We supply labour-saving machines to building firms, mines and warehouses, where people still carry loads through doors and over floors made for people. We want a two-legged robot with two arms that can take over that carrying.

1. Carry 23 kg between both hands, 11.5 kg in each. Grip bars, handles and edges up to 100 mm thick.
2. Hand a load over 800 mm from the shoulder, for a few seconds at a time.
3. Pass through a site door 900 mm wide and 2,000 mm high with its arms at its sides.
4. Walk loaded at 0.7 m/s, also on floors that slope 10 degrees in any direction. It must see its surroundings, the load and the floor ahead.
5. Weigh no more than 70 kg with its battery.
6. Work five hours on a charge at an average draw of 200 W. The supply is 48 V, to suit our chargers. One person must be able to change the battery on site with hand tools.
7. If power fails, no joint may let go of its load. An emergency stop on the body and another by radio must each cut the power to the joints, to ISO 13850.
8. Work in site dust from 0 to 35 °C. It will not be hosed down.
9. We need 30 a year. Parts for one robot should cost no more than 45,000 euros.
10. The maker is a team of about fifteen that machines and prints its own parts. It cannot pay for moulds or dies at this number, and its printer's bed is 350 mm square.

The designer's answer:

**What the load asks of the joints**

I start with the weights. My estimate is 24.5 kg for torso, pelvis and waist, 17 kg a leg and 11 kg an arm, 80.5 kg in all. That is already over the limit, so I size the joints for it. With the load the robot weighs 103.5 kg, or 1,015 N.

On one leg, the hip holds up trunk, arms and load, 69.5 kg at 128 mm, and the free leg, 17 kg at 256 mm or more. That makes 130 Nm, and about 141 with the free foot set wide. Rolling over the ball of the foot puts 1,015 N some 160 mm ahead of the ankle, 162 Nm. In a crouch with the knees bent 60 degrees, each knee carries 445 N at 176 mm, 78 Nm.

In the arm, 11.5 kg at a full reach of 904 mm is 102 Nm at the shoulder, and the arm adds about 33.

**One cartridge, twenty-nine times**

Legs with six axes, arms with seven, three at the waist and two claws make 31. Twenty-nine are rotary, which is 870 drives a year. If half the parts money goes into them, each may cost about 780 euros with motor, gear, bearings, brake and board. A housing designed for each joint would spread that over short runs, and a strain-wave gear would take most of it.

So I draw one cartridge in three sizes, with variants that share parts. It has a frameless motor, a hollow Wolfrom planetary gear, crossed roller bearings and a round driver board. It slides into a bore and is held by a ring of screws. The gear costs efficiency, which I take as 0.85.

- Large: 2 Nm × 57.3 × 0.85 = 97 Nm rated, 280 peak.
- Medium: 1.25 Nm × 104 × 0.85 = 110 Nm, 200 peak. A shorter motor gives 75 Nm for elbow, arm twist, waist and yaw.
- Small: 0.5 Nm × 94.2 × 0.85 = 40 Nm, 80 peak. The wrist needs about 32.

The large drive's 97 Nm will not hold the hip's 141. Walking leaves speed to spare: a 0.4 m step at 0.7 m/s takes 0.57 s, and the hip sways only a few degrees in it. I gear hip roll down to 97.8:1, which gives 166 Nm and still 345 degrees a second. An aluminium drum round this drive takes away its heat.

Each drive has a pin brake. Without current, a spring pushes a pin, or in the large drives a hardened bolt, into a four-spoked star on the rotor. From rest, the rotor turns 90 degrees at most before it is caught, which is 1.6 degrees at a large drive's output. The brakes slip at 229 Nm or more (large), 208 (medium) and 66 (small), above the holding loads worked out so far. The claw's lead screw locks itself.

**Keeping weight out of the foot**

An ankle pitch drive at the ankle would sit 705 mm below the hip. At the knee it sits 357 mm below, with a quarter of the inertia about the hip. So it goes inside the hollow knee hub, and a crank and rod with equal 65 mm levers work the ankle. Foot roll stays at the ankle, so that the foot can follow a side slope.

The hub's middle is now taken, so the knee drive moves up into the thigh. Equal cranks and a link would have to span the knee's 135 degrees: 67.5 degrees from the middle, the link's lever arm is down to 38% and its force is 2.6 times as high. A toothed belt, 48 to 56 teeth, pulls evenly throughout and raises the rating to 109 Nm. An eccentric seat tightens it.

**A waist with two cranks**

Stooping with 23 kg held 600 mm ahead takes 135 Nm, plus the weight of the bent torso. One large drive is too weak for that. Two short medium drives under the torso floor work cranks and ball-ended links to a post on the yaw drive. Turning together they pitch the torso with 240 Nm rated; turning against each other they roll it with 103.

**Door, eyes and hands**

A head of 250 mm would bring the robot close to the lintel and need a neck. I leave it out and put a lidar and two depth cameras on the chest, aimed 30 and 50 degrees below level, with a third camera in the pelvis. None of these sees behind the robot, so a second lidar stands out from its back and leans back 28 degrees.

Each claw's servo pulls a crosshead that swings both jaws. The tips open to 118 mm. At 2,500 N on the screw, each pad presses with about 190 N, so 11.5 kg needs a friction of 0.30. Rubber pads give that on dry things; handles can also hang in the C of the jaws. Dusty or damp loads could slip, so servo and jaws must be built for 5,000 N, where 0.15 is just enough for a load at rest. Whether they also hold it through the jolts of walking must be tested. A servo with twice the pull in the same room, and jaws whose slotted tails bear it, have still to be worked out.

The wrist housing is kinked by 44 degrees. This brings the wrist's axis back to within 1 mm of the line below the elbow, although the forearm drive stands 45 mm behind it.

**Making thirty a year**

Sixty thigh frames a year pay for no die, so links are milled from aluminium: 7075 where stress or threads need it, 6061 elsewhere. Round pieces are turned first. Flat panels are laser cut. Covers are printed in PA12, which needs no mould and takes hollow shapes with bosses. The printer's bed decides the seams: the 508 mm thigh cover is parted at its crease, the hood down the middle, and the 410 mm face lies corner to corner.

I buy motors, gears, bearings, brakes, belts, battery, computer, sensors and the claw servos. The shoes are made to order.

**Cables and stopping**

Each limb has one chain of cores through the drives' 10.5 mm tubes, from board to board. Across the knee the cable lies in an open coil. Above the waist the trunk hangs in a bow that pays out as the torso bends.

The stop button and the radio receiver each have two contacts, one in series with the coil of each of two contactors. Either contactor cuts the 48 V and the enable line, and the brakes fall in. Under the torso the button would be out of sight, so it sits on the back panel, about 1.4 m up, red on a yellow ring.

**Assembly and service**

Drives are built on the bench. Then come pelvis and hip brackets, and each leg is bolted on through an oval opening in its hip elbow. The inner shin half closes over crank and rod. Waist, torso and arms follow. A drive comes out again as one cartridge once its cores are drawn out and the parts on its output side are off. The 5.4 kg battery slides out forwards behind a panel with four wing screws and six M3.

**Check against the brief**

1. Load: missed for dusty or damp things, which need 5,000 N on the claw's screw against 2,500; to be tested for dry ones. Hip roll, knee and wrist hold it within their ratings. Hip pitch, rated 97 Nm, still needs its sum for a load held ahead on one leg. A knee bent 90 degrees needs 111 Nm against 109, so deep crouches must be short. The claws open to 118 mm: met.
2. Hand-over: reach met, 904 mm to the grip. The shoulder's 135 Nm there is over its rated 110 but under its peak of 200, so it is for seconds only. Whether the robot keeps its balance with 23 kg that far out isn't worked out yet.
3. Door: met with the forearms raised, as hands hanging straight down would meet the thighs. It is then 744 mm wide with the claws turned edge-on, 1,712 mm high on straight legs, and about 1,760 as its back rises in a bow.
4. Walking and seeing: to be tested. The ankle's range covers the slopes, with 20 degrees of roll each way and 30 and 45 of pitch. Toe-off uses 162 of the ankle's 180 Nm peak with the weight at rest. That leaves a tenth for the push-off, whose force must be calculated and the limit set to suit. The second lidar looks behind it; how near its heels it sees the floor is part of the test.
5. Mass: missed, by about 11 kg. Only lighter drives and links would mend that; could you accept 81 kg or more?
6. Running time: not shown. A new pack has 48 V × 24 Ah = 1,152 Wh against 1,000, but cold and age can take more than the 13% to spare; its charge at 0 °C and late in life must be established, and the pack enlarged if that falls short. It charges to 54.6 V: do your chargers end there? Battery change: met.
7. Holding and stops: brake torques met for the loads worked out above, but 1,015 N at one sole's edge, about 70 mm out, puts some 70 Nm on ankle roll against its 66, so that brake must be set higher; stops missed; the stop chain is still to be assessed to ISO 13850. A locked biped can still topple, so first trials are on a tether. At work, its load would hide people from scanners on its body, so its route must be fenced, with gates that unlock only once it has settled in a stable crouch, tested with the load held out for hand-over. A stop must bring it into that crouch before a timer cuts the power (stop category 1). The crouch, the time it takes, a timer in both channels and the signal to the gates have still to be worked out.
8. Dust and temperature: missed. Outputs have lip seals, and filter mats in the side vents clean the site air that the fans draw through the torso. They may cost cooling, which is to be tested at 35 °C. The drives' rear caps are open beside their plugs; seals that close them and still let the plugs out have to be worked out.
9. Cost: not costed; the parts must be priced against the 45,000 euros before release. The shared cartridge, the planetary gears and the lack of moulds serve it.
10. Maker's limits: met. No part needs a mould or die of its own, and every print fits the bed.

Some weak spots stay open. A load held far out to one side asks about 170 Nm of waist roll, over its rated 103 but under its peak of 240, so the controller must limit how long it lasts. The shin hangs on one cheek and may give some 3.5 mm at the ankle, an estimate to be tested; if that upsets the walk, the cheek's root must be thickened. Only the claws have hard stops; the other axes rely on absolute encoders and brakes. A wrong reading could drive them past their range, so they need stops too. The ankle roll bearings sit 43 mm behind the ankle, so 203 mm from the ball of the foot. With 1,015 N doubled there for footfalls they see 412 Nm of tilt, or 438 with the radial load, against 570 for the pair; how hard the feet land must be measured on the tether.

The model that follows doesn't have the stronger claws, the higher brake setting for ankle roll, the crouch and timer for a stop, hard stops for the axes other than the claws, or the seals for the drives' caps. These hold up its release, as do the open points above, and so does the mass until you have answered.

design.py (build123d, millimetres) builds the pieces and their assembly, and ends with product, the parts list, where each made piece names the folder of its shop programs. Part 1 of 6:

FILE: design.py
"""Headless industrial biped with 31 driven axes. It faces -x, and its left side is -y."""
import math
from contextlib import contextmanager
from functools import cache, partial
from types import SimpleNamespace
from typing import NamedTuple

from build123d import *


ADD, CUT, KEEP = Mode.ADD, Mode.SUBTRACT, Mode.INTERSECT
X, Y, Z = Vector(1, 0, 0), Vector(0, 1, 0), Vector(0, 0, 1)
WAYS = {"x": X, "y": Y, "z": Z}
VIEWS = {"x": Plane.YZ, "y": Plane.XZ, "z": Plane.XY}  # sketches across x are (y, z), across y (x, z), across z (x, y)
SIDES = {"left": -1, "right": 1}

# ---- Screws and fits
CAP, BUTTON, SUNK, TAPPING, WING = "ISO4762", "ISO7380", "ISO10642", "TAPPING", "wing screw"
PITCH = {2.5: 0.45, 3: 0.5, 4: 0.7, 5: 0.8, 6: 1, 8: 1.25, 10: 1.5}
CLEARANCE = {2.5: 2.9, 2.9: 3.4, 3: 3.4, 4: 4.5, 5: 5.5, 6: 6.6, 8: 9}
HEADS = {CAP: {2.5: (4.5, 2.5), 3: (5.5, 3), 4: (7, 4), 5: (8.5, 5), 6: (10, 6)}, BUTTON: {3: (5.7, 1.65), 4: (7.6, 2.2), 8: (14, 4.4)},
         SUNK: {3: (6.72, 1.86), 4: (8.96, 2.48), 5: (11.2, 3.1)}, TAPPING: {2.9: (5.5, 2.4)}, WING: {5: (16, 20)}}
# Machine screws are class 12.9 (button heads 10.9), set with medium threadlocker.
SLIP, TIGHT, BUSH_TIGHT = 0.04, 0.02, 0.06  # off a shaft that slides, runs or is bonded; on a ground one that is pressed; on a bush
DOWEL, DOWEL_LENGTH, DOWEL_TIGHT, DOWEL_SLIP = 4, 10, 3.98, 4.03
SEAT_DOWEL, SEAT_DOWEL_TIGHT, SEAT_DOWEL_SLIP = (3, 16), 2.98, 3.03
SEAT_DOWEL_ANGLE, SEAT_DOWEL_DEPTH = 165, 6  # it stands beside a screw in a drive's flange, and shares the torque into the link with the screws
PIN, PIN_GRIP, BUSH, BUSH_LENGTH, BUSH_FLANGE = 12, 94, 14, 12, 1  # journals of ankle and waist
SHOULDER_LENGTH, SHOULDER_THREAD, SHOULDER_SEAT = 20, 16, 5.5  # ISO 7379 12 x 20, sunk in a reamed seat


class Bolts(NamedTuple):
    """Screws of one size: what they pass through is `grip` thick, and their heads look toward `out`."""
    kind: str
    m: float
    length: float
    grip: float
    out: Vector
    seats: list


def bolts(kind, m, length, grip, way, level, spots):
    axis = way[1]
    seats = [VIEWS[axis].from_local_coords(spot) + WAYS[axis] * level for spot in spots]
    return Bolts(kind, m, length, grip, WAYS[axis] * (1 if way[0] == "+" else -1), seats)


def both_sides(kind, m, length, grip, level, spots):
    return [bolts(kind, m, length, grip, "-y", -level, spots), bolts(kind, m, length, grip, "+y", level, spots)]


def polar(radius, angle, centre=(0, 0)):
    return centre[0] + radius * math.cos(math.radians(angle)), centre[1] + radius * math.sin(math.radians(angle))


def circle_of(d, count, centre=(0, 0), start=None):
    return [polar(d / 2, (180 / count if start is None else start) + 360 * k / count, centre) for k in range(count)]


def corners(u, v, centre=(0, 0)):
    return [(centre[0] + a * u, centre[1] + b * v) for a, b in ((1, 1), (-1, 1), (-1, -1), (1, -1))]


def symmetric(half):
    """A whole outline from its half at positive u."""
    return half + [(-p[0], *p[1:]) for p in reversed(half)]


def facing(origin, z_dir, x_dir):
    return Plane(origin, x_dir=x_dir, z_dir=z_dir)


def on_side(spot, y=0):
    return Vector(spot[0], y, spot[1])


# ---- Rotary drives: the output face is z = 0, the body lies toward -z, plug and dowel toward +x
ROLLER_WIDTH, RING_THICK, PILOT_HIGH, BELL_PLATE, BOARD_THICK = 8, 3, 3, 2.5, 1.6
RING_SPIGOT, RING_GAP, SLEEVE_NIP = 1, 0.1, 0.03  # clamp ring and seal sleeve bear on the output bearing's rings before anything else
SLEEVE_SHIM = 0.3  # peeled to suit the measured width of the inner rings, until the sleeve stands proud by its nip
SHAFT_BORE, SHAFT_END, SHAFT_FLAT, SHAFT_COLLAR = 13.2, 16, 7.5, 19
CARTRIDGE_PLAY, ENCODER_THICK, ROTOR_ENCODER, OUTPUT_ENCODER, BOARD_HOLE = 0.09, 1.2, 25, 16.5, 17
OUTPUT_CHIP_R = 11.3  # the output's angle chip stands close beside its ring, the rotor's under the rim of its own
ROTOR_BEARING, BEARING_BOSS, SEAT_LIP, WAVE_WASHER = (17, 26, 5), 29, 0.8, 0.8  # 6803
TUBE, TUBE_TAIL, TUBE_BORE, TUBE_COLLAR, TAIL_BUSH, CAP_DEPTH = 12.4, 12, 10.5, 14.5, 16, 7.4
GEAR_WEB, GEAR_BOSS, GEAR_STUDS, HOUSING_WEB, GEAR_EFFICIENCY = 1.2, 3, 8, 3, 0.85
BRAKE_LENGTH, SOLENOID = 5, (9, 10, 6)
SOLENOID_BOLTS = bolts(CAP, 2.5, 4, 1.2, "-z", -1.2, [(s * 7.5, 0) for s in (-1, 1)])
BRAKE_BOLT, BOLT_LUG, BRAKE_PIN, BRAKE_PIN_Z, BRAKE_PIN_GRIP = (6, 10, 5), (6, 8.5, 6), 3, 3, 4  # (across, along, high); only the large drives have bolt and lugs
BOARD_EAR, BOARD_EAR_HOLE, BOARD_RELIEF = 6, 2.7, 0.4
# Bus connector: Molex Micro-Fit, two rows at 3 mm, lying on the board with its latch on top. Lengths count from the line between the board's two headers.
PLUG_PITCH, PLUG_ROWS, PLUG_PEG_Y, PLUG_HEADER, PLUG_END, PLUG_HIGH, PLUG_LATCH, PLUG_HOLE, PLUG_PEG = 3, (4.5, 1.5), 8.8, (3.5, 13.4), 21, 7.4, 10.3, 1, 3


def drive_size(like=None, **sizes):
    """A size that is `like` another shares its groups of parts, except those named in `own`."""
    given = {**(like.given if like else {}), **sizes}
    d = SimpleNamespace(given=given, **given)
    d.source = {group: like.source[group] if like and group not in d.own else d for group in ("seal", "output", "gear", "motor", "back", "tube")}
    d.z_heads = -0.5 - d.mount_m
    d.z_roller = d.z_heads - RING_THICK
    d.z_gear = d.z_roller - d.rollers * ROLLER_WIDTH
    d.z_output = d.z_gear - 1.5
    d.z_tube = d.z_output + 4
    d.z_web = d.z_gear - d.gear_length
    d.z_mesh = (d.z_output + d.z_web) / 2
    d.z_stator = d.z_web - SEAT_LIP - 4
    d.z_bell = d.z_stator - d.stator_length - 1
    d.z_brake = d.z_bell - BELL_PLATE
    d.z_encoder = d.z_brake - BRAKE_LENGTH - 0.5
    d.z_board = d.z_encoder - 3.5
    d.z_cap = d.z_board - BOARD_THICK
    d.z_end = d.z_cap - CAP_DEPTH
    d.sleeve, d.seal, d.stud_circle = d.roller_bore + 5, d.roller_bore + 12, d.gear - 9
    d.board, d.room = d.stator - 1, d.stator - 4
    d.lead_x, d.solenoid_y = (d.lead + 2 - d.room) / 2, -(d.star + 2 + SOLENOID[1]) / 2 - d.bolted * BRAKE_BOLT[1]
    d.brake_lead_y = d.solenoid_y - 3
    sun, planet, fixed, step, output = d.teeth
    d.ratio = round((1 + fixed / sun) / (1 - fixed * step / (planet * output)), 1)
    d.rated = math.floor(d.motor_nm[0] * d.ratio * GEAR_EFFICIENCY)
    d.plug_wide, d.ribs, d.ears = PLUG_PITCH * d.plug_columns + 3.6, circle_of(d.stator + 5, 3, start=0), circle_of(d.stator + 3, 2)
    d.z_flange, d.dowel_spot = d.z_roller + RING_SPIGOT - RING_GAP, polar(d.mount_circle / 2, SEAT_DOWEL_ANGLE)
    d.bell_bolts = bolts(CAP, 2.5, 20, d.z_bell - d.z_cap, "-z", d.z_cap, d.ribs[:1])
    d.cap_bolts = bolts(CAP, 2.5, 20, d.z_bell - d.z_cap + 2.5, "-z", d.z_cap - 2.5, d.ribs[1:])
    d.board_bolts = bolts(CAP, 2.5, 6, BOARD_THICK, "-z", d.z_cap, d.ears)
    d.ring_bolts = bolts(CAP, 2.5, 6, RING_THICK - RING_SPIGOT, "+z", d.z_heads, circle_of(d.mount_circle, 2, start=0))
    d.gear_bolts = bolts(CAP, d.gear_m, 6, 2.3, "+z", d.z_output + GEAR_BOSS + 2.5, circle_of(d.gear_circle, d.out_count, start=0)[1:])
    return d


# The reducers are Wolfrom sets; teeth: sun, planet, fixed ring, planet's step, output ring, with shifted profiles. They give 57.3 (L), 97.8 (R), 104 (M) and 94.2 (S) to 1.
# No motor turns faster than 6,300 rpm, or gives more than 24 kPa at its air gap for long.
# peak is the torque at which the driver limits the current, and brake_nm that at which the brake's hub slips on the rotor's shaft.
# tilt_nm is the static moment that one output bearing bears. peg_play comes off the reducer's studs and bosses, so that all of a circle go in at once.
LARGE = drive_size(name="L", flange=128, body=110, seat=12, mount_circle=119, mount_count=8, mount_m=4, mount_screw=16, dowelled=False,
                   pilot=50, out_circle=70, out_count=10, out_m=6, roller_bore=90, roller=106, rollers=1, tilt_nm=850,
                   gear=97, gear_room=102, gear_length=21, module=1, teeth=(21, 35, 91, 30, 86), planets=4, gear_circle=72, gear_m=4, boss=7, relief=12, peg_play=0.13,
                   stator=100, stator_bore=68, stator_length=24, motor_nm=(2, 6), peak=280, lead=7, plug_x=30, plug="Drive plug", plug_columns=5,
                   star=50, spoke=(8, 2.5), bolted=True, brake_nm=4, lands=(), grams=dict(roller=135, ring=322, output=139, sun=14, stator=480, rotor=170, star=24))
MEDIUM = drive_size(name="M", flange=92, body=78, seat=17, mount_circle=85, mount_count=8, mount_m=3, mount_screw=20, dowelled=True,
                    pilot=35, out_circle=50, out_count=8, out_m=5, roller_bore=60, roller=76, rollers=1, tilt_nm=400,
                    gear=68, gear_room=72, gear_length=20, module=0.8, teeth=(26, 26, 78, 25, 78), planets=4, gear_circle=46, gear_m=4, boss=7, relief=10.5, peg_play=0.09,
                    stator=68, stator_bore=44, stator_length=22, motor_nm=(1.25, 3.8), peak=200, lead=5, plug_x=20, plug="Drive plug", plug_columns=5,
                    star=36, spoke=(4, 1.6), bolted=False, brake_nm=2, lands=(), grams=dict(roller=94, ring=155, output=72, sun=12, stator=200, rotor=65, star=10))
SMALL = drive_size(name="S", flange=78, body=64, seat=12, mount_circle=71, mount_count=6, mount_m=3, mount_screw=16, dowelled=False,
                   pilot=20, out_circle=30, out_count=6, out_m=4, roller_bore=40, roller=56, rollers=1, tilt_nm=190,
                   gear=50, gear_room=52, gear_length=15, module=0.6, teeth=(33, 21, 75, 20, 74), planets=6, gear_circle=29, gear_m=3, boss=6.5, relief=7, peg_play=0.06,
                   stator=54, stator_bore=36, stator_length=16, motor_nm=(0.5, 1.4), peak=80, lead=3, plug_x=17.5, plug="Drive plug S", plug_columns=4,
                   star=24, spoke=(4, 1.6), bolted=False, brake_nm=0.7, lands=(), grams=dict(roller=66, ring=68, output=35, sun=7, stator=90, rotor=30, star=3.5))
# Elbow, arm twist and waist cranks need less torque than shoulder and ankle, and have a shorter motor.
SHORT = drive_size(MEDIUM, name="N", own=("motor", "tube"), stator_length=16, motor_nm=(0.85, 2.6), grams=dict(stator=148, rotor=47))
# The yaw drives carry a leg or the upper body, and the ankle's roll drive the whole robot, as a tilting moment: each has two output bearings.
YAW = drive_size(SHORT, name="Y", own=("output", "tube"), rollers=2, body=79.5)
HEEL = drive_size(SMALL, name="A", own=("seal", "output", "tube"), rollers=2, roller_bore=50, roller=66, tilt_nm=285, gear_room=60, seat=25,
                  mount_circle=72, mount_count=8, mount_screw=30, out_circle=38, out_m=6, grams=dict(roller=84))
# On one leg, hip roll holds 141 Nm with the full load: it is geared lower, and lands on its housing lead the stator's heat into the drum.
HIP_ROLL = drive_size(LARGE, name="R", own=("gear",), teeth=(21, 35, 91, 32, 88), brake_nm=2.5, lands=(60, 120, 180, 240, 300), grams=dict(ring=330, output=143, sun=14, star=24))
HEAT_LAND = 12
DRIVE_SIZES = (LARGE, MEDIUM, SMALL, SHORT, YAW, HEEL, HIP_ROLL)

# ---- Cables: loose PTFE cores in a braid, 4 mm2 a pole down to the knees, 2.5 below them and 1.5 in the arms
# A pole is three wires, or two where it runs to a small drive, each on a contact of its own; they are drawn as one core
TRUNK_CABLE, LEG_CABLE, SHIN_CABLE, ARM_CABLE = 9, 7, 5.5, 5
LEG_CORE, SHIN_CORE, ARM_CORE, SIGNAL_LEAD = 3.2, 2.5, 2.1, 2.1

# ---- Axes: (angle as drawn, lowest, highest, degrees a second)
# Hip roll ends just before the pitch drive's flange comes up to the pelvis.
# The limits are each axis's own: the controller narrows waist roll to 7 at full waist pitch, and keeps arms and legs apart
AXES = {"waist yaw": (0, -60, 60, 360), "waist pitch": (2, -15, 40, 145), "waist roll": (0, -20, 20, 180),
        "hip yaw": (0, -40, 40, 360), "hip roll": (0, -20, 27, 345), "hip pitch": (0, -90, 90, 600), "knee": (18.5, 0, 135, 515),
        "ankle pitch": (-18.5, -45, 30, 260), "ankle roll": (0, -20, 20, 300),
        "shoulder pitch": (6, -60, 170, 260), "shoulder roll": (9, -10, 120, 260), "arm twist": (0, -90, 90, 360), "elbow": (0, 0, 130, 360),
        "forearm twist": (0, -120, 120, 300), "wrist": (0, -80, 80, 300), "claw twist": (0, -120, 120, 300)}

# ---- Pelvis: origin on the waist's yaw axis, at the height of the hips
PELVIS_AT, HIP_Y, HIP_YAW_Z, WAIST_Z = (-5, 0, 905), 128, 96, 241
PELVIS_FOOT, PELVIS_BELLY, PELVIS_TOP = HIP_YAW_Z + 1, 111, WAIST_Z - YAW.seat  # the hips' yaw drives are sunk in the pelvis, flange and all
PELVIS_PLAN = [(88, -56, 6), (88, 56, 6), (0, HIP_Y, 50), (-78, 70, 6), (-78, -70, 6), (0, -HIP_Y, 50)]
PELVIS_SIDE = [(-73, PELVIS_FOOT), (73, PELVIS_FOOT), (73, 141, 10), (96, 155, 6), (72, 174, 12), (52, PELVIS_TOP), (-52, PELVIS_TOP), (-68, 184, 12), (-80, 166), (-80, 134), (-73, 128, 8)]
PELVIS_SLOPE = ((180, 131), (60, PELVIS_TOP))
PELVIS_CAP_FRONT = [(62, 120), (182, 120), (182, 186, 10), (126, 223, 10), (62, 223)]
PELVIS_CAP_BOLTS = bolts(CAP, 3, 20, 14, "+z", 207, [(-40, 90), (40, 90)])
BELLY_BOLTS = bolts(BUTTON, 3, 8, 2, "-z", PELVIS_BELLY - 2, corners(67, 72))
PELVIS_WINDOW, PELVIS_WINDOW_Z = (126, 15), 149
WAIST_YAW_DRIVE = facing((0, 0, WAIST_Z), Z, X)
HIP_YAW_DRIVES = {s: facing((0, s * HIP_Y, HIP_YAW_Z), -Z, X * -s) for s in (-1, 1)}

# ---- Hip bracket: origin on the hip's yaw axis
HIP_FORWARD, HIP_GRIP, HIP_NECK, HIP_NECK_BORE, HIP_CABLE_Z = 30, 5, 68, 60, 71.5
HIP_SHOULDER, HIP_SHOULDER_BEVEL, HIP_NAPE = 87, (18, 11), 78  # top of the bracket's cheeks; their bevel across and down; their height at the back
HIP_HAUNCH = [(-40, 77), (2, 77, 14), (22, 56, 30), (38.5, 16, 30)]  # the underside, which the elbow's tube comes up to as the leg spreads
HIP_POCKET, HIP_POCKET_DEPTH = (58, 75), 25  # in the back of each cheek: its upper outer corner
HIP_MITRE = SimpleNamespace(r=52, wall=2.5, back=64, out=80, floor=7, sink=7, flat=41, groove=0, screws=(14, 44), drive=LARGE)
HIP_ROLL_DRIVE = facing((HIP_MITRE.back - HIP_FORWARD, 0, 0), -X, Z)
HIP_YAW_FLANGE = facing((0, 0, HIP_YAW_Z), -Z, -X)
HIP_RING_X, HIP_RING_R, DRUM_X, DRUM, HIP_CAP_LENGTH = (HIP_ROLL_DRIVE.origin.X + LARGE.seat, 56), 67, (66, 114), 132, 28
HIP_CAP_BOLTS = bolts(CAP, 3, 8, 3, "+z", 3, [polar(61, a) for a in HIP_ROLL.lands if a != 180])

# ---- Thigh: origin on the hip's pitch axis, in the inner face; y points outward
THIGH, THIGH_WALL, KNEE_R, THIGH_BEVEL = 357, 2, 86, 6
THIGH_OUTLINE = [(0, 0, 65), (-68, -175, 30), (0, -THIGH, KNEE_R), (68, -175, 30)]
THIGH_RIM = [(82, 70), (113, -175), (76, -448)]
THIGH_CROWN = [(100, 70), (135, -175), (92, -448)]
THIGH_STEP_Z, THIGH_STEP = -72, 20  # above this height the inner face stands back, round the hip's elbow
THIGH_Y = HIP_MITRE.out + LARGE.seat - THIGH_STEP
THIGH_WEB, THIGH_SEAT = 49, 9
BELT_PITCH, BELT_LENGTH, BELT_Y, DRIVE_TEETH, KNEE_TEETH, BELT_CENTRES = 8, 800, (14.2, 35.2), 48, 56, 191.7
PITCH_LINE, GROOVE_DEPTH, GROOVE_ROOT, GROOVE_FLANK, GROOVE_TIP = 0.686, 3.6, 2.63, 7, 1  # pulley grooves H8M to ISO 13050
KNEE_DRIVE_Z = BELT_CENTRES - THIGH
HIP_PITCH_DRIVE = facing((0, THIGH_STEP - LARGE.seat, 0), -Y, -Z)
KNEE_DRIVE = facing((0, THIGH_WEB - LARGE.seat, KNEE_DRIVE_Z), -Y, X)
KNEE_BEARING, KNEE_BEARING_Y = (90, 106, 8), (5, 37)
HUB_FLANGE, HUB_SPIGOT, HUB_Y, KEY = 122, 96, (-7, -4, 2.5, 50), (8, 7, 22)
KEY_TURNS = (0, 90, 180, 270)  # the hub's wall is too thin for one large key: the pulley is shrunk on, over four small ones
HUB_GROOVE, KEYWAY_TO = (87, 1.5), KNEE_BEARING[0] / 2 + 3.3
ECCENTRIC_AT, ECCENTRIC_SPIGOT, ECCENTRIC_CIRCLE, ECCENTRIC_FLANGE, ECCENTRIC_SWING = (3, KNEE_DRIVE_Z), 136, 147, 159, 17
ECCENTRIC_BOLTS = bolts(CAP, 5, 12, 5, "+y", THIGH_WEB + 8, circle_of(ECCENTRIC_CIRCLE, 8, ECCENTRIC_AT, 0))
KNEE_PLATE_SPOTS = [polar(81, a, (0, -THIGH)) for a in (5, 175, 213, 251, 289, 327)]
KNEE_DOWEL, KNEE_DOWEL_SPOTS = (6, 12), [polar(80, a, (0, -THIGH)) for a in (194, 346)]  # they line up the two bearing seats and take the belt's pull
KNEE_DOWEL_SLIP, KNEE_DOWEL_FLOAT = 6.02, 0.5  # the plate's second hole is a slot toward the first
KNEE_PLATE_BOLTS = bolts(SUNK, 4, 12, 3, "-y", -3, KNEE_PLATE_SPOTS)
INNER_COVER_SPOTS = [(-79.5, -100), (79.5, -100), (-90, -222), (90, -222)]
INNER_COVER_BOLTS = bolts(BUTTON, 3, 8, 1, "-y", -1, INNER_COVER_SPOTS)
THIGH_COVER_SPOTS, THIGH_LUG_Y = [(s * x, z) for x, z in ((72, -58), (89.5, -152), (91, -205), (85.5, -290)) for s in (-1, 1)], 98
THIGH_COVER_BOLTS = bolts(CAP, 3, 12, 6, "+y", THIGH_LUG_Y + 6, THIGH_COVER_SPOTS)

# ---- Shin: origin on the knee's axis, in the shin's middle plane
SHIN, SHIN_HALF, SHIN_LUG_HALF, SHIN_DRUM_R, SHIN_WALL = 348, 36, 25, 80, 3
SHIN_CHEEK_R, SHIN_DRUM_END, KNEE_RING = 68, 124, (92, 150, 11)  # the drum is open on top and behind, up to this angle; the ring's bore, outside and height
SHIN_SPOT_FACE = 19  # the lug steps down to this half width, where the flange of the ankle's bush lies
SHIN_ROOT, SHIN_ROOT_THICK = [(0, 0), polar(100, 185), (-100, -86), (5, -86, 6.5), (5, -26)], 9  # the cheek is thick between the spine and the two nearest screws of the hub
SHIN_ROOM_AT = (0.8, 0.6)  # the drum's hollow lies off centre, so that its wall thickens toward the spine
SHIN_INSET = SHIN_HALF - HUB_Y[1]
SHIN_OUTLINE = [(0, 0, SHIN_CHEEK_R), (*polar(SHIN_DRUM_R - 10, SHIN_DRUM_END - 4), 10.1), (0, 0, SHIN_DRUM_R), (-69, -60, -11), (0, -SHIN, 17),
                (45.5, -298, -34), (43, -240, 0), (66, -115, 0), (54, -36, 20)]
SHIN_BEVEL, SHIN_BEVEL_SLOPE = ((-55, 22, -82), (-22, 8, -314)), 40  # it leaves a narrow front between these points and their mirror images
SHIN_SPOTS = [(-44, -80), (-33, -170), (-22, -255), (-4, -322)]
SHIN_DOWEL = (-19, -285)
SHIN_BOLTS = bolts(CAP, 4, 16, 8, "+y", 8, SHIN_SPOTS)
HUB_SPOTS = circle_of(110, 8)
HUB_ROWS = [(10, SHIN_WALL, HUB_SPOTS[:4] + HUB_SPOTS[6:]), (16, SHIN_ROOT_THICK, HUB_SPOTS[4:6])]  # the screws through the root are longer
HUB_BOLTS = {s: [bolts(CAP, 5, length, grip, way, s * (SHIN_HALF - grip), spots) for length, grip, spots in HUB_ROWS] for s, way in ((-1, "+y"), (1, "-y"))}
KNEE_RING_BOLTS = bolts(BUTTON, 3, 12, 9, "-y", -SHIN_HALF - 9, circle_of(128, 12, start=0))
ANKLE_DRIVE = facing((0, SHIN_INSET + HUB_Y[0] - MEDIUM.seat, 0), -Y, Z)
ANKLE_LEVER, CRANK_THICK, ROD_WIDTH, ROD_THICK = 65, 9.5, 22, 8
CRANK_BOSS, CRANK_BOSS_LENGTH, CRANK_JOURNAL = 24, 19, 12.8
CLIP_HIGH, THIGH_CLIP = 5, facing((74, THIGH_WEB + 3, -262), Y, -Z)
CLAMP_HIGH, CLAMP_BOLTS = 7, bolts(BUTTON, 3, 6, 2, "+z", 2, [(0, -10)])
KNEE_CLIP = facing((-15, -18, MEDIUM.z_end), -Z, (1, -0.85, 0))  # on the ankle drive's cap
SHIN_CLIPS = {s: facing((2, -s * 25, -250), Y * s, -Z) for s in (-1, 1)}

# ---- Ankle bracket: origin on the axis of the roll drive, which lies along x
ROLL_TILT, ANKLE_PIN, LEVER_ANGLE = 14, (-25, 64), 25
ROD_PIN = polar(ANKLE_LEVER, LEVER_ANGLE, ANKLE_PIN)
ANKLE_ROLL_DRIVE = facing((-11, 0, 0), -X, Z)
ANKLE_HALF, ANKLE_GAP, ANKLE_SEAT, ANKLE_STEP, ANKLE_BACK = PIN_GRIP / 2, 40, ANKLE_ROLL_DRIVE.origin.X + HEEL.seat, 42, 73.5
ANKLE_CHEEK = [(*ROD_PIN, 23), (*ANKLE_PIN, 22), (-41, -10, -20), (-7, -31, 14), (ANKLE_SEAT, -45, 0), (ANKLE_SEAT + 11, 22, -11)]
ANKLE_POCKETS = [[(-24, 38, 3), (25, 61, 3), (-6, 6, 3)], [(-11, 86, 3), (8, 95, 3), (21, 71, 3), (2, 61, 3)]]
ANKLE_DRUMS, ANKLE_BOSS, ANKLE_BOSSES = (79, 87), (23, -21), (46, 52)  # drum and the boss low on each side: diameters on the bracket and on its cap
ANKLE_BAND, ANKLE_BAND_ANGLES, ANKLE_CAP_LIP = (93, 22), (38, 142), 2  # raised bands on the cap: diameter and width
ANKLE_WEB_HALF, ANKLE_WEB_Z, ANKLE_SEAT_THICK = 44, (25, 42), 9  # webs tie the drive's seat to the cheeks: their heights at drum and cheek
SPACER_SEAT = 15
ANKLE_CAP_SPOTS = [(s * 37, -32) for s in (-1, 1)]
ANKLE_CAP_BOLTS = bolts(CAP, 4, 12, 4, "+x", ANKLE_STEP + 4, ANKLE_CAP_SPOTS)

# ---- Foot: origin on the floor under the ankle's pitch axis
ANKLE_HEIGHT, INSOLE, FOOT_PLATE, FOOT_SKIN, FOOT_NECK = 218, 36, 4, 1.8, 16
FOOT_RIB_Y, FOOT_RIB = (16.5, 20), [(-180, 6), (-90, 23), (-10, 34), (14, 34), (86, 8)]  # x, height: it follows the bending moment
FOOT_SEAT, FOOT_SEAT_X, FOOT_HEAD, FOOT_HALF = 7, (-8, 74), HEEL.sleeve + 2, 28
ROLL_IN_FOOT = Pos(0, 0, ANKLE_HEIGHT) * Rot(0, -ROLL_TILT, 0) * Pos(-on_side(ANKLE_PIN))
FOOT_BOLTS = bolts(SUNK, 5, 20, FOOT_SEAT, "-z", INSOLE, corners(22, 7.5, (36, 0)))
LAST_BOLTS = bolts(CAP, 4, 8, 4, "+z", INSOLE + FOOT_PLATE + 4, [(-150, 0), (-70, 0)])
# The shoe is sewn and soled to order, on the robot's own last: no stock size is as long. Its sections run round it: toe (x, z), heel (x, z), half widths at ball and heel
UPPER_ROWS = [((-268, 31), (130, 8), 66, 49), ((-265, 75), (141, 62), 64, 55), ((-202, 91), (138, 96), 54, 51), ((-122, 111), (132, 128), 47, 43), ((-36, 161), (127, 173), 35, 30)]
SOLE_ROWS = [((-282, -1), (132, -1), 72, 57), ((-281, 32), (158, 32), 71, 59), ((-280, 70), (137, 70), 68, 54)]
SHOE_PLAN = [(0.025, 0.42, 0), (0.11, 0.8, 0), (0.28, 1, 0), (0.56, 0.4, 0.54), (0.8, 0, 1), (0.92, 0, 0.84), (0.98, 0, 0.44)]  # share of the length, and of each half width
TONGUE_ROWS, TONGUE_ARCH = [(-150, 104, 36), (-70, 148, 39), (14, 195, 29)], 0.6  # x, crest, half width; height over width
SHOE_WALL, HEEL_TAB = 4, [(60, 112), (26, 138, 20), (14, 168, 10)]
TOE_CAP, TOE_CAP_SIDE, TOE_CAP_AXIS = [(25, 34), (19, 50, 20), (19, 72, 12)], [(-283, 34), (-285, 52), (-276, 73)], -242
COLLAR_R, COLLAR_X = 60, (-24, ANKLE_BACK + 2)  # the opening turns clear of the ankle's bracket as the foot rolls
COLLAR_DIP = [(17, 152), (29, 107, 32), (94, 107, 40), (122, 140)]
EYELETS, LACE = [(-128, 53, 92), (-104, 53, 95), (-80, 52, 99), (-52, 50, 106), (-22, 47, 115)], 4
LACE_LEAN = 18  # the laces cross the tongue this far ahead of their eyelets
SOLE_TOP = [(-290, 50), (-222, 29, 200), (-105, 26, 300), (5, 50, 250), (122, 45, 40), (148, 67), (165, 67)]
SOLE_HEEL, TREAD_PLAN = [(85, 0), (120, 4), (150, 14)], [(-245, 0, 36), (-215, 0, 56), (-165, 0, 69)]
SOLE_TOE = [(-290, 44), (-235, 13), (-160, 0)]

# ---- Waist post: origin in the output face of the yaw drive
CROSS_AT, BALL_AT, POST_HALF, POST_GAP, POST_BASE = (-70, 92), (63, 28), 43, 31, 8
POST_OUTLINE = [(-36, 14, 14), (74, 6, 6), (*BALL_AT, 14), (42, 28, -6), (-16, 52, -30), (*CROSS_AT, 23), (-58, 62, 30)]
CROSS_HALF, CROSS_ARM, HANGER = 28.5, 22, 8
THRUST_WASHER, THRUST_THICK, THRUST_PLAY = (12.2, 24), 1.5, 0.2  # one on each end of the cross
CROSS_SIDE = POST_GAP - THRUST_PLAY - THRUST_THICK
BEARING_CAP, BEARING_CAP_SPIGOT, BEARING_CAP_THICK = 42, 20, 4
BEARING_CAP_BOLTS = bolts(CAP, 3, 10, BEARING_CAP_THICK, "+z", BEARING_CAP_THICK, circle_of(33, 6))
BALL_WIDTH, BALL_RACE, RACE_WIDTH, WAIST_CRANK, WAIST_LINK = 24, 22, 7, 66, 70

# ---- Torso: origin in the middle of the waist cross
BOX_X, BOX_HALF, BOX_Z, PLATE, SIDE_PLATE, PANEL = (-53, 239), 198, (43, 215), 6, 3, 1.2
INNER_HALF, FLOOR_TOP, DECK_FOOT = BOX_HALF - SIDE_PLATE, BOX_Z[0] + PLATE, BOX_Z[1] - PLATE
CRANK_AT, SHOULDER_AT, SHOULDER_Y = (72, -10), (71, 282), 308
CRANK_Y = POST_HALF + BALL_WIDTH + CRANK_THICK
POD_Y = (CRANK_Y + MEDIUM.seat, CRANK_Y + MEDIUM.seat + 7, 195)
POD_OUTLINE = [(-48, BOX_Z[0], 0), (*CRANK_AT, 51), (232, 34, 0), (232, BOX_Z[0], 0)]
BEAM_X, BEAM_Z = (30, 180), (342, 342 + PLATE)
HOOD_X, HOOD_HALF, HOOD_TOP, HOOD_WALL = (-39, 235), 205, 414, 2
HOOD_FACETS = [((0, 158, 414), (100, 158, 414), (0, 205, 364)), ((-39, 190, 215), (-39, 88, 414), (-4, 158, 414)), ((235, 190, 215), (210, 158, 414), (235, 105, 414))]
HOOD_SCALLOPS = [(1, 135, 382), (1, 172, 325), (2, 150, 380)]  # facet, y, z
HOOD_SEAM = ((-24, 215), (16, 414))
FRAME_SPOTS = [(x, z + PLATE / 2) for z, row in ((BOX_Z[0], (-30, 5, 148, 188)), (DECK_FOOT, (5, 60, 148, 188)), (BEAM_Z[0], (54, 156))) for x in row]
FRAME_BOLTS = both_sides(BUTTON, 3, 10, SIDE_PLATE, BOX_HALF, FRAME_SPOTS)
BRACE_SPOTS = [(123, 331), (123, 227)]  # left end, right end
BRACE_BOLTS = [both_sides(BUTTON, 4, 10, SIDE_PLATE, BOX_HALF, [spot])[k] for k, spot in enumerate(BRACE_SPOTS)]
FLOOR_SKIN, GROMMET, GROMMET_SPOTS = 1.5, 26, [(112, 0), (164, 146), (164, -146)]
POST_SIZE, WING_Z, WING_Y = (8, 20), (72, 186), 185
POST_X = (BOX_X[0] + POST_SIZE[0] / 2, BOX_X[1] - POST_SIZE[0] / 2)
POST_SCREW_Z = (95, 163)
POST_BOLTS = both_sides(BUTTON, 3, 10, SIDE_PLATE, BOX_HALF, [(x, z) for x in POST_X for z in POST_SCREW_Z])
PANEL_SPOTS = [(y, BOX_Z[0] + PLATE / 2) for y in range(-145, 146, 58)]
WING_SPOTS = [(s * WING_Y, z) for s in (-1, 1) for z in WING_Z]
CHEST_BOLTS, BACK_BOLTS = ([bolts(BUTTON, 3, 8, PANEL, way, x, PANEL_SPOTS), bolts(WING, 5, 10, PANEL, way, x, WING_SPOTS)] for way, x in (("-x", BOX_X[0] - PANEL), ("+x", BOX_X[1] + PANEL)))
HANGER_X = CROSS_HALF + THRUST_THICK + THRUST_PLAY + HANGER / 2
HANGER_BOLTS = bolts(SUNK, 4, 16, PLATE, "+z", FLOOR_TOP, [(s * HANGER_X, y) for s in (-1, 1) for y in (-86, -19, 19, 86)])
POD_BOLTS = bolts(SUNK, 4, 16, PLATE, "+z", FLOOR_TOP, [(x, s * (POD_Y[0] + 3.5)) for s in (-1, 1) for x in (-10, 44, 100, 115, 180)])
POD_FLANGE_X, POD_FLANGE_Y, POD_GUSSET = (25, 121), 130, 4
POD_FLANGE_BOLTS = bolts(SUNK, 4, 12, PLATE, "+z", FLOOR_TOP, [(x, s * (POD_FLANGE_Y - 6)) for s in (-1, 1) for x in (40, 73, 106)])
POD_COVER_BOLTS = bolts(TAPPING, 2.9, 13, 3, "+z", FLOOR_TOP - 3, [(x, s * 182) for s in (-1, 1) for x in (-10, 160)])
WAIST_DISC = [(72, 0), (98, 0), (98, 7), (90, 11), (0, 11), (0, 9), (72, 9)]
DISC_BOLTS = bolts(TAPPING, 2.9, 13, 6, "+z", 6, circle_of(82, 8))
FAN_AT, FAN, VENT_AT, VENT, EXHAUST_AT = (76, 130), 80, (76, 127), (122, 156, 30), (213, 126)
VENT_FILTER, VENT_FILTER_Z = (91.5, 141.5, 9), 18.5  # it lies against the vent's slots, clear of the fan's screws
FAN_BOLTS = both_sides(BUTTON, 3, 18, 15, BOX_HALF + 15, corners(35.75, 35.75, FAN_AT)[::2])  # 80 mm fan: holes 71.5 apart
VENT_BOLTS = both_sides(CAP, 3, 6, 3, BOX_HALF + 3, corners(52, 66, VENT_AT))
EXHAUST_BOLTS = both_sides(CAP, 3, 6, 3, BOX_HALF + 3, [(EXHAUST_AT[0], EXHAUST_AT[1] + s * 62) for s in (-1, 1)])
REAR_BOX, REAR_BOX_Z = (41, 150, 122), 138
REAR_BOX_BOLTS = bolts(CAP, 4, 10, PANEL, "-x", BOX_X[1], corners(68, 54, (0, REAR_BOX_Z)))
STOP_AT, STOP_RING = (-130, REAR_BOX_Z), (16.2, 45, 1.5)  # place on the back panel; the yellow ring's bore, outside and thickness
STOP_BUTTON = facing((BOX_X[1] + PANEL + STOP_RING[2], *STOP_AT), X, Z)
HOOD_BOLTS = bolts(CAP, 4, 12, 4, "+z", BEAM_Z[1] + 4, [(x, s * 120) for s in (-1, 1) for x in (38, 172)])
FACE_BOLTS = Bolts(TAPPING, 2.9, 13, 6, -X, [Vector(x, s * y, z) for s in (-1, 1) for x, y, z in ((5, 135, 388), (-8, 172, 325))])
TOP_BLOCK, TOP_BLOCK_HALF = [(124, HOOD_TOP), (228, HOOD_TOP), (228, 441), (215, 456), (172, 456)], 72
TOP_BLOCK_BOLTS = bolts(TAPPING, 2.9, 13, 5, "+z", HOOD_TOP + 5, [(195, -55), (195, 55)])
SHOULDER_MOUNT, SHOULDER_PILOT = 108, 86
SHOULDER_MOUNT_BOLTS = bolts(CAP, 4, 10, SIDE_PLATE, "-z", -SIDE_PLATE, circle_of(98, 8, start=0))
POWER_BUTTON_AT, SIDE_HOLES = (-150, 72), [(-22, 198), (-15, 169), (-6, 169), (-16, 66)]
# Sensors: the middle of the face each is screwed by, and the way it looks
LIDAR, LIDAR_SEAT = (62, 65, 40), Plane(Pos(-45, 0, 392) * Rot(0, -28, 0))
REAR_LIDAR_SEAT, REAR_LIDAR_WAY = Plane(Pos(270, 0, 340) * Rot(0, 28, 0)), (0, 306)  # its cable goes through the hoods' back there
REAR_LIDAR_BOLTS = bolts(TAPPING, 2.9, 13, 5, "+x", HOOD_X[1] + 5, corners(14, 10, REAR_LIDAR_WAY))
WIDE_CAMERA, WIDE_CAMERA_SEAT = (29, 124, 26), Plane(Pos(-69, 0, 312) * Rot(0, -120, 0))
NEAR_CAMERA, NEAR_CAMERA_SEAT = (25, 116, 24), Plane(Pos(-57, 0, 282) * Rot(0, -140, 0))
PELVIS_CAMERA_SEAT = Plane(Pos(-45, 0, PELVIS_WINDOW_Z) * Rot(0, -90, 0))
SENSOR_BOLTS = bolts(CAP, 3, 8, 4, "-z", -4, [(0, -22.5), (0, 22.5)])
INERTIAL_UNIT, INERTIAL_AT = (32, 54, 12), (15, 0, PELVIS_BELLY)
INERTIAL_BOLTS = bolts(BUTTON, 3, 6, 2, "-z", PELVIS_BELLY - 2, [(INERTIAL_AT[0], seat.Y) for seat in SENSOR_BOLTS.seats])
SENSOR_BRACKET_BOLTS = bolts(TAPPING, 2.9, 9.5, HOOD_WALL, "+x", HOOD_X[0] + HOOD_WALL, corners(10, 22, (0, 338)))
# Electrics: size, and the middle of the foot
BATTERY, BATTERY_AT = (132, 320, 104), (BOX_X[0] + 66.2, 0, FLOOR_TOP)
CRADLE_BOLTS = bolts(CAP, 4, 10, 4, "+z", FLOOR_TOP + 4, [(x, s * 171) for s in (-1, 1) for x in (-25, 65)])
UNITS = {"Computer": ((110, 110, 62), (60, 0, BOX_Z[1])), "Converter": ((58, 62, 16), (190, -110, BOX_Z[1])),
         "Contactor": ((40, 44, 50), (205, 135, FLOOR_TOP)), "Main fuse": ((22, 44, 24), (127, -135, FLOOR_TOP)),
         "Stop receiver": ((46, 60, 18), (172, 0, BEAM_Z[1])), "Battery socket": ((16, 52, 30), (BATTERY_AT[0] + BATTERY[0] / 2 + 8.2, 0, FLOOR_TOP)),
         "Brake resistor": ((46, 88, 24), (0, 0, 0))}
SECOND_CONTACTOR = Plane((-78, 0, 0))
FLOOR_UNITS = [("Battery socket", Plane.XY), ("Main fuse", Plane.XY), ("Contactor", Plane.XY), ("Contactor", SECOND_CONTACTOR)]
TRUNK_CLAMP = facing((135, -10, DECK_FOOT), -Z, X)
# Each fan blows up a duct on the battery's cradle and through a scoop on the deck into the computer's fins; sections (y, z)
DUCT_X, DUCT_WALL, DUCT_TOP, FAN_LEAD = (4, 116), 1.2, DECK_FOOT - 1.5, (176, 170)
DUCT = [(INNER_HALF - 0.4, FLOOR_TOP), (INNER_HALF - 0.4, DUCT_TOP), (128, DUCT_TOP), (128, 196), (162, 160), (162, FLOOR_TOP)]
SCOOP = [(184, BOX_Z[1]), (184, 232), (135, 246), (90, 280), (56, 280), (56, 256), (80, 256), (126, 219), (126, BOX_Z[1])]
SCOOP_BOLTS = bolts(BUTTON, 3, 6, 2, "+z", BOX_Z[1] + 2, [(sum(DUCT_X) / 2 + u, s * 189) for s in (-1, 1) for u in (-35, 35)])
POWER_BOARD, POWER_BOARD_AT = (64, 170), (200, -10, FLOOR_TOP)
CONTROL_BOARD, CONTROL_BOARD_AT = (64, 110), (190, 40, BOX_Z[1])
BOARD_INSET, BOARD_SPACER = 5, 6
POWER_SOCKETS = {"plus": (12, 70), "minus": (-12, 70), "feed": (25, -47), "converter": (-6, -47), "enable": (-17, -47), "control": (-20, -62), "resistor": (18, -62), "buses": (0, -77)}
BRANCHES = {"right arm": 15, "right waist": 10, "right leg": 30, "left leg": 30, "left waist": 10, "left arm": 15}  # fuses in A
POWER_SOCKETS.update({name: (-20, 48 - 16 * k) for k, name in enumerate(BRANCHES)})
CONTROL_SOCKETS = {"power": (-20, -38), "converter": (-20, -20), "computer": (-20, -2), "radio": (-20, 14), "left fan": (-20, 27), "right fan": (-20, 40),
                   "stop": (20, -36), "first coil": (18, 38), "second coil": (18, 27)}

# ---- Shoulder: origin where its three axes meet
SHOULDER_MITRE = SimpleNamespace(r=46, wall=3, back=50, out=68, floor=5, sink=0, flat=28.5, groove=32, screws=(28, 32.5), drive=MEDIUM)
MITRE_LEDGE, OVAL_THICK, OVAL_EDGE = 21, 3, 2
SHOULDER_ROLL_DRIVE = facing((SHOULDER_MITRE.back, 0, 0), -X, -Z)
YOKE_DROP, YOKE_HALF, YOKE_FRONT, YOKE_BACK, YOKE_SHELF = 104, 52, SHOULDER_MITRE.back + MEDIUM.seat, 148, -74
YOKE_SIDE = [(YOKE_FRONT, 60), (YOKE_FRONT, -54, 10), (38, YOKE_SHELF, 16), (-50, YOKE_SHELF), (-50, -YOKE_DROP), (76, -YOKE_DROP), (YOKE_BACK, -40), (YOKE_BACK, 60)]
TWIST_FLANGE = facing((0, 0, -YOKE_DROP), Z, -X)
YOKE_CAP_BOLTS = bolts(CAP, 3, 12, 6, "+z", YOKE_SHELF + 6, [(0, -39.5), (0, 39.5)])
YOKE_COVER_BOLTS = bolts(CAP, 3, 10, 4, "+x", YOKE_BACK + 4, [(-45, -30), (45, -30), (0, 46.5)])

# ---- Upper arm: origin in the output face of the twist drive
ARM_HOUSING = SimpleNamespace(drive=SHORT, seam=-40, round_to=-50, end=-116, square=(90, 84), cone=108, far_bore=(40, -108))
ELBOW_AT, BARREL_R, BARREL_HALF, BEAM_HALF, ARM_COVER_HALF = (-85, -306), 49, 44, 14, 42
ARM_PANEL = [(-43, ARM_HOUSING.end), (-58, -238), (16, -298), (45, ARM_HOUSING.end)]
ARM_NECK_ANGLE = 51
# The windows leave a lattice of full-depth diagonals between the beam's rails, which carries the twist drive's torque
ARM_WINDOWS = [[(-24, -122, 4.5), (-24, -137, 4.5), (31, -177, 4.5), (36, -144, 4.5), (22, -141, 4), (22, -122, 4.5)],
               [(-39.5, -135, 5.5), (-51, -226, 5.5), (23, -180, 5.5)],
               [(30, -184, 5.5), (-35, -224, 5.5), (-34, -250, 5.5), (-4, -274, 5.5), (1, -262, 4), (17, -259, 5.5)]]
ARM_GROMMET, ARM_GROMMET_GROOVE, ARM_GROMMET_AT = 12, 5.2, (10, 0)

ARM_BOLTS = bolts(CAP, 6, 18, 8, "+z", ARM_HOUSING.end + 8, corners(32, 8))
ARM_COVER_BOLTS = both_sides(CAP, 3, 12, 6, BEAM_HALF + 6, [(-33, -134), (30, -134), (-44, -228), (6, -270)])
CHEEK_Y, CHEEK = 46, 6
IDLER_JOURNAL = 30

# ---- Forearm: origin on the elbow's axis
ELBOW_KINK, FOREARM_BACK, BRIDGE_Z = 18, 45, (-85, -71)
HAND_HOUSING = SimpleNamespace(drive=SMALL, seam=-35, round_to=-36, end=-86, square=(84, 80), cone=110, far_bore=(75, -23))
HOUSING_BOLTS = bolts(CAP, 4, 16, 8, "+z", HAND_HOUSING.end + 8, corners(33, 31))
CHEEK_OUTLINE = [(0, 0, 48), (7, -81, 4), (83, -81, 4), (81, -62, 6)]
CHEEK_BOLTS = both_sides(CAP, 5, 16, CHEEK, CHEEK_Y + CHEEK, [(FOREARM_BACK + u, sum(BRIDGE_Z) / 2) for u in (-26, -16, 0, 16, 26)])
ELBOW_COVER_HIGH = 12
ELBOW_COVER_BOLTS = both_sides(CAP, 3, 10, 5, CHEEK_Y + CHEEK + 5, [(-27, 25), (2, -58), (60, -34)])

# ---- Wrist: origin on its axis
WRIST_KINK, WRIST_DROP, WRIST_R, WRIST_HALF, WRIST_BLOCK, WRIST_Y = 44, 66, 42, 42, 56, 46
WRIST_FLANGE = Plane(Pos(0, 0, WRIST_DROP) * Rot(0, 180 - WRIST_KINK, 0))
HAND_DROP, HAND_BASE, HAND_R, HAND_PLATE, HAND_BEVEL = 71, 7, 46, 13, 2.5
CLAW_FLANGE = facing((0, 0, -HAND_DROP), Z, -Y)
BLUE_PLATE_SPOTS = [(s * 36, z) for s in (-1, 1) for z in (-4, -34)]
BLUE_PLATE_BOLTS = bolts(BUTTON, 3, 8, PANEL, "+y", WRIST_Y + HAND_PLATE + PANEL, BLUE_PLATE_SPOTS)

# ---- Claw: origin in the middle of its base; the jaws open along y
CLAW_HALF, KNUCKLE_HALF, JAW_PIVOT, KNUCKLE_R, JAW_PIN = 44, 35.9, (30, -29), 9, 8
CLAW_SKIRT = (42, -39)
CLAW_OUTLINE = [(CLAW_SKIRT[0], 0), (*CLAW_SKIRT, 10.5), (96, -95, 6), (73, -185, 2), (59, -185, 2), (65, -108), (43, -78, 30)]  # one half of the C, from the base round the tip
CLAW_THROAT, PALM_WALL, PALM_HALF = (0, -39, 18), 2.5, 24
JAW_SEAM, JAW_GAP = 31, 0.3  # body and jaws part on a circle round each pivot, so that the seam stays shut as they swing
JAW_PAD, JAW_PAD_PROUD, JAW_SWING = (82, 70, 2), 0.5, 21.5
JAW_CELL = [(54.5, -56), (93, -96), (72.5, -175), (64.5, -175), (69.5, -108), (44.5, -75), (41, -68)]  # 3 under the gripping face
JAW_CELL_X, JAW_CELL_WIDE, POWDER_HOLE = range(-36, 37, 12), 10.4, 4
CROSSHEAD_PIN, CROSSHEAD_Y, CROSSHEAD_HALF = 6, 12, 11
CLAW_STROKE = round(2 * (JAW_PIVOT[0] - CROSSHEAD_Y) * math.tan(math.radians(JAW_SWING / 2)), 1)
CROSSHEAD_Z, PALM_Z, CLAW_ROOF = JAW_PIVOT[1] - CLAW_STROKE / 2, -40.5, 6
CLAW_MOTOR, CLAW_MOTOR_Z, LEAD = 56, (-18, 4), 1.5
CLAW_LEAD_AT = (-25, 0, 6)  # where the servo's lead leaves its gland
CLAW_MOTOR_BOLTS = bolts(CAP, 3, 8, 3, "+z", 3, circle_of(CLAW_MOTOR + 7, 4))
PALM_BOLTS = bolts(TAPPING, 2.9, 13, 3, "+z", 3 - CLAW_ROOF, [(-32.5, 0), (32.5, 0)])


# ======== Sketches and features

def disc(d, centre=(0, 0)):
    return Face(Wire.make_circle(d / 2, Plane((*centre, 0))))


def chain(arcs):
    """A face bounded by (start, middle, end) arcs or single points, joined by straight lines."""
    edges = []
    for this, after in zip(arcs, arcs[1:] + arcs[:1]):
        if len(this) == 3:
            edges.append(Edge.make_three_point_arc(*this))
        if (after[0] - this[-1]).length > 1e-6:
            edges.append(Edge.make_line(this[-1], after[0]))
    face = Face(Wire(edges))
    return face if face.normal_at().Z > 0 else -face


def outline(points):
    """A polygon through (u, v), or (u, v, r) where the corner is rounded."""
    arcs = []
    for before, point, after in zip(points[-1:] + points[:-1], points, points[1:] + points[:1]):
        p = Vector(point[:2])
        if len(point) == 2:
            arcs.append([p])
            continue
        a, b, r = (Vector(before[:2]) - p).normalized(), (Vector(after[:2]) - p).normalized(), point[2]
        half = math.acos(a.dot(b)) / 2
        arcs.append([p + a * r / math.tan(half), p + (a + b).normalized() * (r / math.sin(half) - r), p + b * r / math.tan(half)])
    return chain(arcs)


def wrap(circles, inset=0):
    """The outline of a band laid anticlockwise round circles (u, v, r); it passes behind those with a negative r."""
    circles = [(Vector(u, v), r - inset) for u, v, r in circles]
    normals = []
    for (p, r), (q, s) in zip(circles, circles[1:] + circles[:1]):
        normals.append(math.atan2((q - p).Y, (q - p).X) - math.acos((r - s) / (q - p).length))
    arcs = []
    for (p, r), a, b in zip(circles, normals[-1:] + normals[:-1], normals):
        sweep = (b - a) % math.tau if r > 0 else -((a - b) % math.tau)
        arcs.append([p + Vector(math.cos(t), math.sin(t)) * r for t in (a, a + sweep / 2, b)] if r else [p])
    return chain(arcs)


def window(u0, u1, v0, v1, r=None):
    return outline([(u, v, r) if r else (u, v) for u, v in ((u0, v0), (u1, v0), (u1, v1), (u0, v1))])


def pad(width, height, r=None, centre=(0, 0)):
    return window(centre[0] - width / 2, centre[0] + width / 2, centre[1] - height / 2, centre[1] + height / 2, r)


def slot(a, b, width):
    return wrap([(*a, width / 2), (*b, width / 2)])


def arc_slot(radius, start, end, width, centre=(0, 0)):
    def at(r, angle):
        return Vector(polar(r, angle, centre))
    r, angles = width / 2, (start, (start + end) / 2, end)
    outer, inner = [at(radius + r, a) for a in angles], [at(radius - r, a) for a in angles[::-1]]
    tips = [at(radius, a) + Vector(polar(r, a + turn)) for a, turn in ((end, 90), (start, -90))]
    return chain([outer, [outer[2], tips[0], inner[0]], inner, [inner[2], tips[1], outer[0]]])


def eased(sketch, r):
    """A pocket's outline with the cutter's radius in each sharp corner."""
    faces = []
    for face in sketch.faces():
        sharp = []
        for vertex in face.vertices():
            p = Vector(vertex)
            ways = [e.tangent_at(t) for e in face.edges() for t in (0, 1) if (e.position_at(t) - p).length < 1e-4]
            if len(ways) == 2 and abs(ways[0].dot(ways[1])) < 0.999:
                sharp.append(vertex)
        faces.append(face.fillet_2d(r, sharp) if sharp else face)
    return faces


def around(sketch, spots, d, r):
    """A pocket that leaves a boss at each spot."""
    return eased(sketch - [disc(d, spot) for spot in spots], r)


def laid(axis, face, level):
    return Pos(WAYS[axis] * level) * (VIEWS[axis] * face)


def slab(axis, sketch, start, end, mode=ADD):
    """Extrudes a sketch, or several, along an axis."""
    faces = [face for item in (sketch if isinstance(sketch, list) else [sketch]) for face in item.faces()]
    extrude([laid(axis, face, min(start, end)) for face in faces], abs(end - start), dir=WAYS[axis], mode=mode)


def tapered(axis, sections, mode=ADD):
    loft([laid(axis, face, level) for face, level in sections], ruled=True, mode=mode)


def chamfered(profile):
    """The corners of a section of (diameter, z); (diameter, z, c) is a corner with a chamfer."""
    points, plain = [], [Vector(p[0] / 2, 0, p[1]) for p in profile]
    for before, p, after, given in zip(plain[-1:] + plain[:-1], plain, plain[1:] + plain[:1], profile):
        points += [p + (q - p).normalized() * given[2] for q in (before, after)] if len(given) == 3 else [p]
    return points


def turned(profile, plane=Plane.XY, mode=ADD):
    revolve(plane * Face(Wire.make_polygon(chamfered(profile))), Axis(plane.origin, plane.z_dir), mode=mode)


def facet(a, b, c, inset=0):
    """Cuts off what lies beyond the plane through three points, anticlockwise from outside."""
    normal = (Vector(b) - Vector(a)).cross(Vector(c) - Vector(a)).normalized()
    split(bisect_by=Plane(Vector(a) - normal * inset, z_dir=normal), keep=Keep.BOTTOM)


def facet_pair(a, b, c, inset=0):
    facet(a, b, c, inset)
    facet(*[(x, -y, z) for x, y, z in (a, c, b)], inset)


def pegs(seats, out, d, start, end, mode=CUT):
    """Round holes or bosses at the seats, from start to end along out."""
    add([Solid.make_cylinder(d / 2, end - start, Plane(seat + out * start, z_dir=out)) for seat in seats], mode=mode)


def moved(screws, plane):
    out = plane.from_local_coords(screws.out) - plane.origin
    return screws._replace(out=out, seats=[plane.from_local_coords(seat) for seat in screws.seats])


def right_of(screws):
    return screws._replace(seats=[seat for seat in screws.seats if seat.Y > 0])


def drilled(screws, sink=0):
    """Clearance holes, with countersinks for sunk heads, or counterbores `sink` deep."""
    head, high = HEADS[screws.kind][screws.m]
    pegs(screws.seats, screws.out, CLEARANCE[screws.m], -screws.grip, 0)
    if screws.kind == SUNK:
        add([Solid.make_cone(head / 2, screws.m / 2, high, Plane(seat, z_dir=-screws.out)) for seat in screws.seats], mode=CUT)
    if sink:
        pegs(screws.seats, screws.out, head + 1.2, 0, sink)


def tapped(screws, through=0):
    """Threads for the screws: blind, or through a wall that thick."""
    if screws.kind == TAPPING:
        pegs(screws.seats, screws.out, 2.3, -screws.length - 2, -screws.grip)
    elif through:
        pegs(screws.seats, screws.out, screws.m, -screws.grip - through, -screws.grip)
    else:
        pitch = PITCH[screws.m]
        pegs(screws.seats, screws.out, screws.m, -screws.length - 2 * pitch, -screws.grip)
        pegs(screws.seats, screws.out, screws.m - pitch, -screws.length - 4 * pitch, -screws.grip)


def mount_bolts(d):
    return bolts(CAP, d.mount_m, d.mount_screw, d.seat + d.z_heads, "+z", d.z_heads, circle_of(d.mount_circle, d.mount_count))


def output_bolts(d, grip):
    length = max(n for n in (10, 12, 14, 16, 18, 20, 25) if n <= grip + 9)
    return bolts(CAP, d.out_m, length, grip, "+z", grip, circle_of(d.out_circle, d.out_count))


def seat_dowel_hole(d, plane, wall=0, hand=1):
    """It is blind, except in a wall that would leave it no floor. A link that is mirrored afterwards has it on the other hand."""
    if d.dowelled:
        (u, v), depth = d.dowel_spot, wall if 0 < wall < SEAT_DOWEL_DEPTH + 2 else SEAT_DOWEL_DEPTH
        pegs([plane.from_local_coords((u, hand * v, -d.seat))], -plane.z_dir, SEAT_DOWEL_SLIP, 0, depth)


def drive_seat(d, plane, depth, through=0):
    """The bore, lead-in, threads and dowel hole that take a drive's housing."""
    turned([(0, -d.seat), (d.body + 1, -d.seat), (d.body, -d.seat - 0.5), (d.body, -d.seat - depth), (0, -d.seat - depth)], plane, CUT)
    tapped(moved(mount_bolts(d), plane), through)
    seat_dowel_hole(d, plane, through)


def relieved(d, plane, outside, depth, hands=(1,)):
    """Hollows the wall of a drive's bore between the threads. The boss beside a dowel is drawn out to take it."""
    room, spots, boss = disc(outside), circle_of(d.mount_circle + 1, d.mount_count), 9.5
    for hand in hands if d.dowelled else ():
        dowel = polar((d.mount_circle + 1) / 2, hand * SEAT_DOWEL_ANGLE)
        screw = min(spots, key=partial(math.dist, dowel))
        spots.remove(screw)
        room -= slot(screw, dowel, boss)
    pocket, = around(room, spots, boss, 5.5)
    extrude(plane.offset(-d.seat) * pocket, depth, dir=-plane.z_dir, mode=CUT)


def output_seat(d, plane, grip, sink=0):
    """The pilot bore, dowel hole and screw holes of a link that is bolted to a drive's output."""
    turned([(0, 0), (d.pilot + 1, 0), (d.pilot, 0.5), (d.pilot, grip + sink), (0, grip + sink)], plane, CUT)
    pegs([plane.from_local_coords((d.out_circle / 2, 0))], plane.z_dir, DOWEL_SLIP, 0, grip + sink)
    drilled(moved(output_bolts(d, grip), plane), sink)


def lead_in(d, mouth, out):
    """The chamfer at the mouth of a bore."""
    add(Solid.make_cone(d / 2 + 0.5, d / 2, 0.5, Plane(mouth, z_dir=-out)), mode=CUT)


def ring(bore, outside, start, end):
    with BuildPart() as part:
        slab("z", disc(outside) - disc(bore), start, end)
    return part.part


def other_hand(piece):
    with BuildPart() as part:
        mirror(piece, about=Plane.XZ)
    return part.part
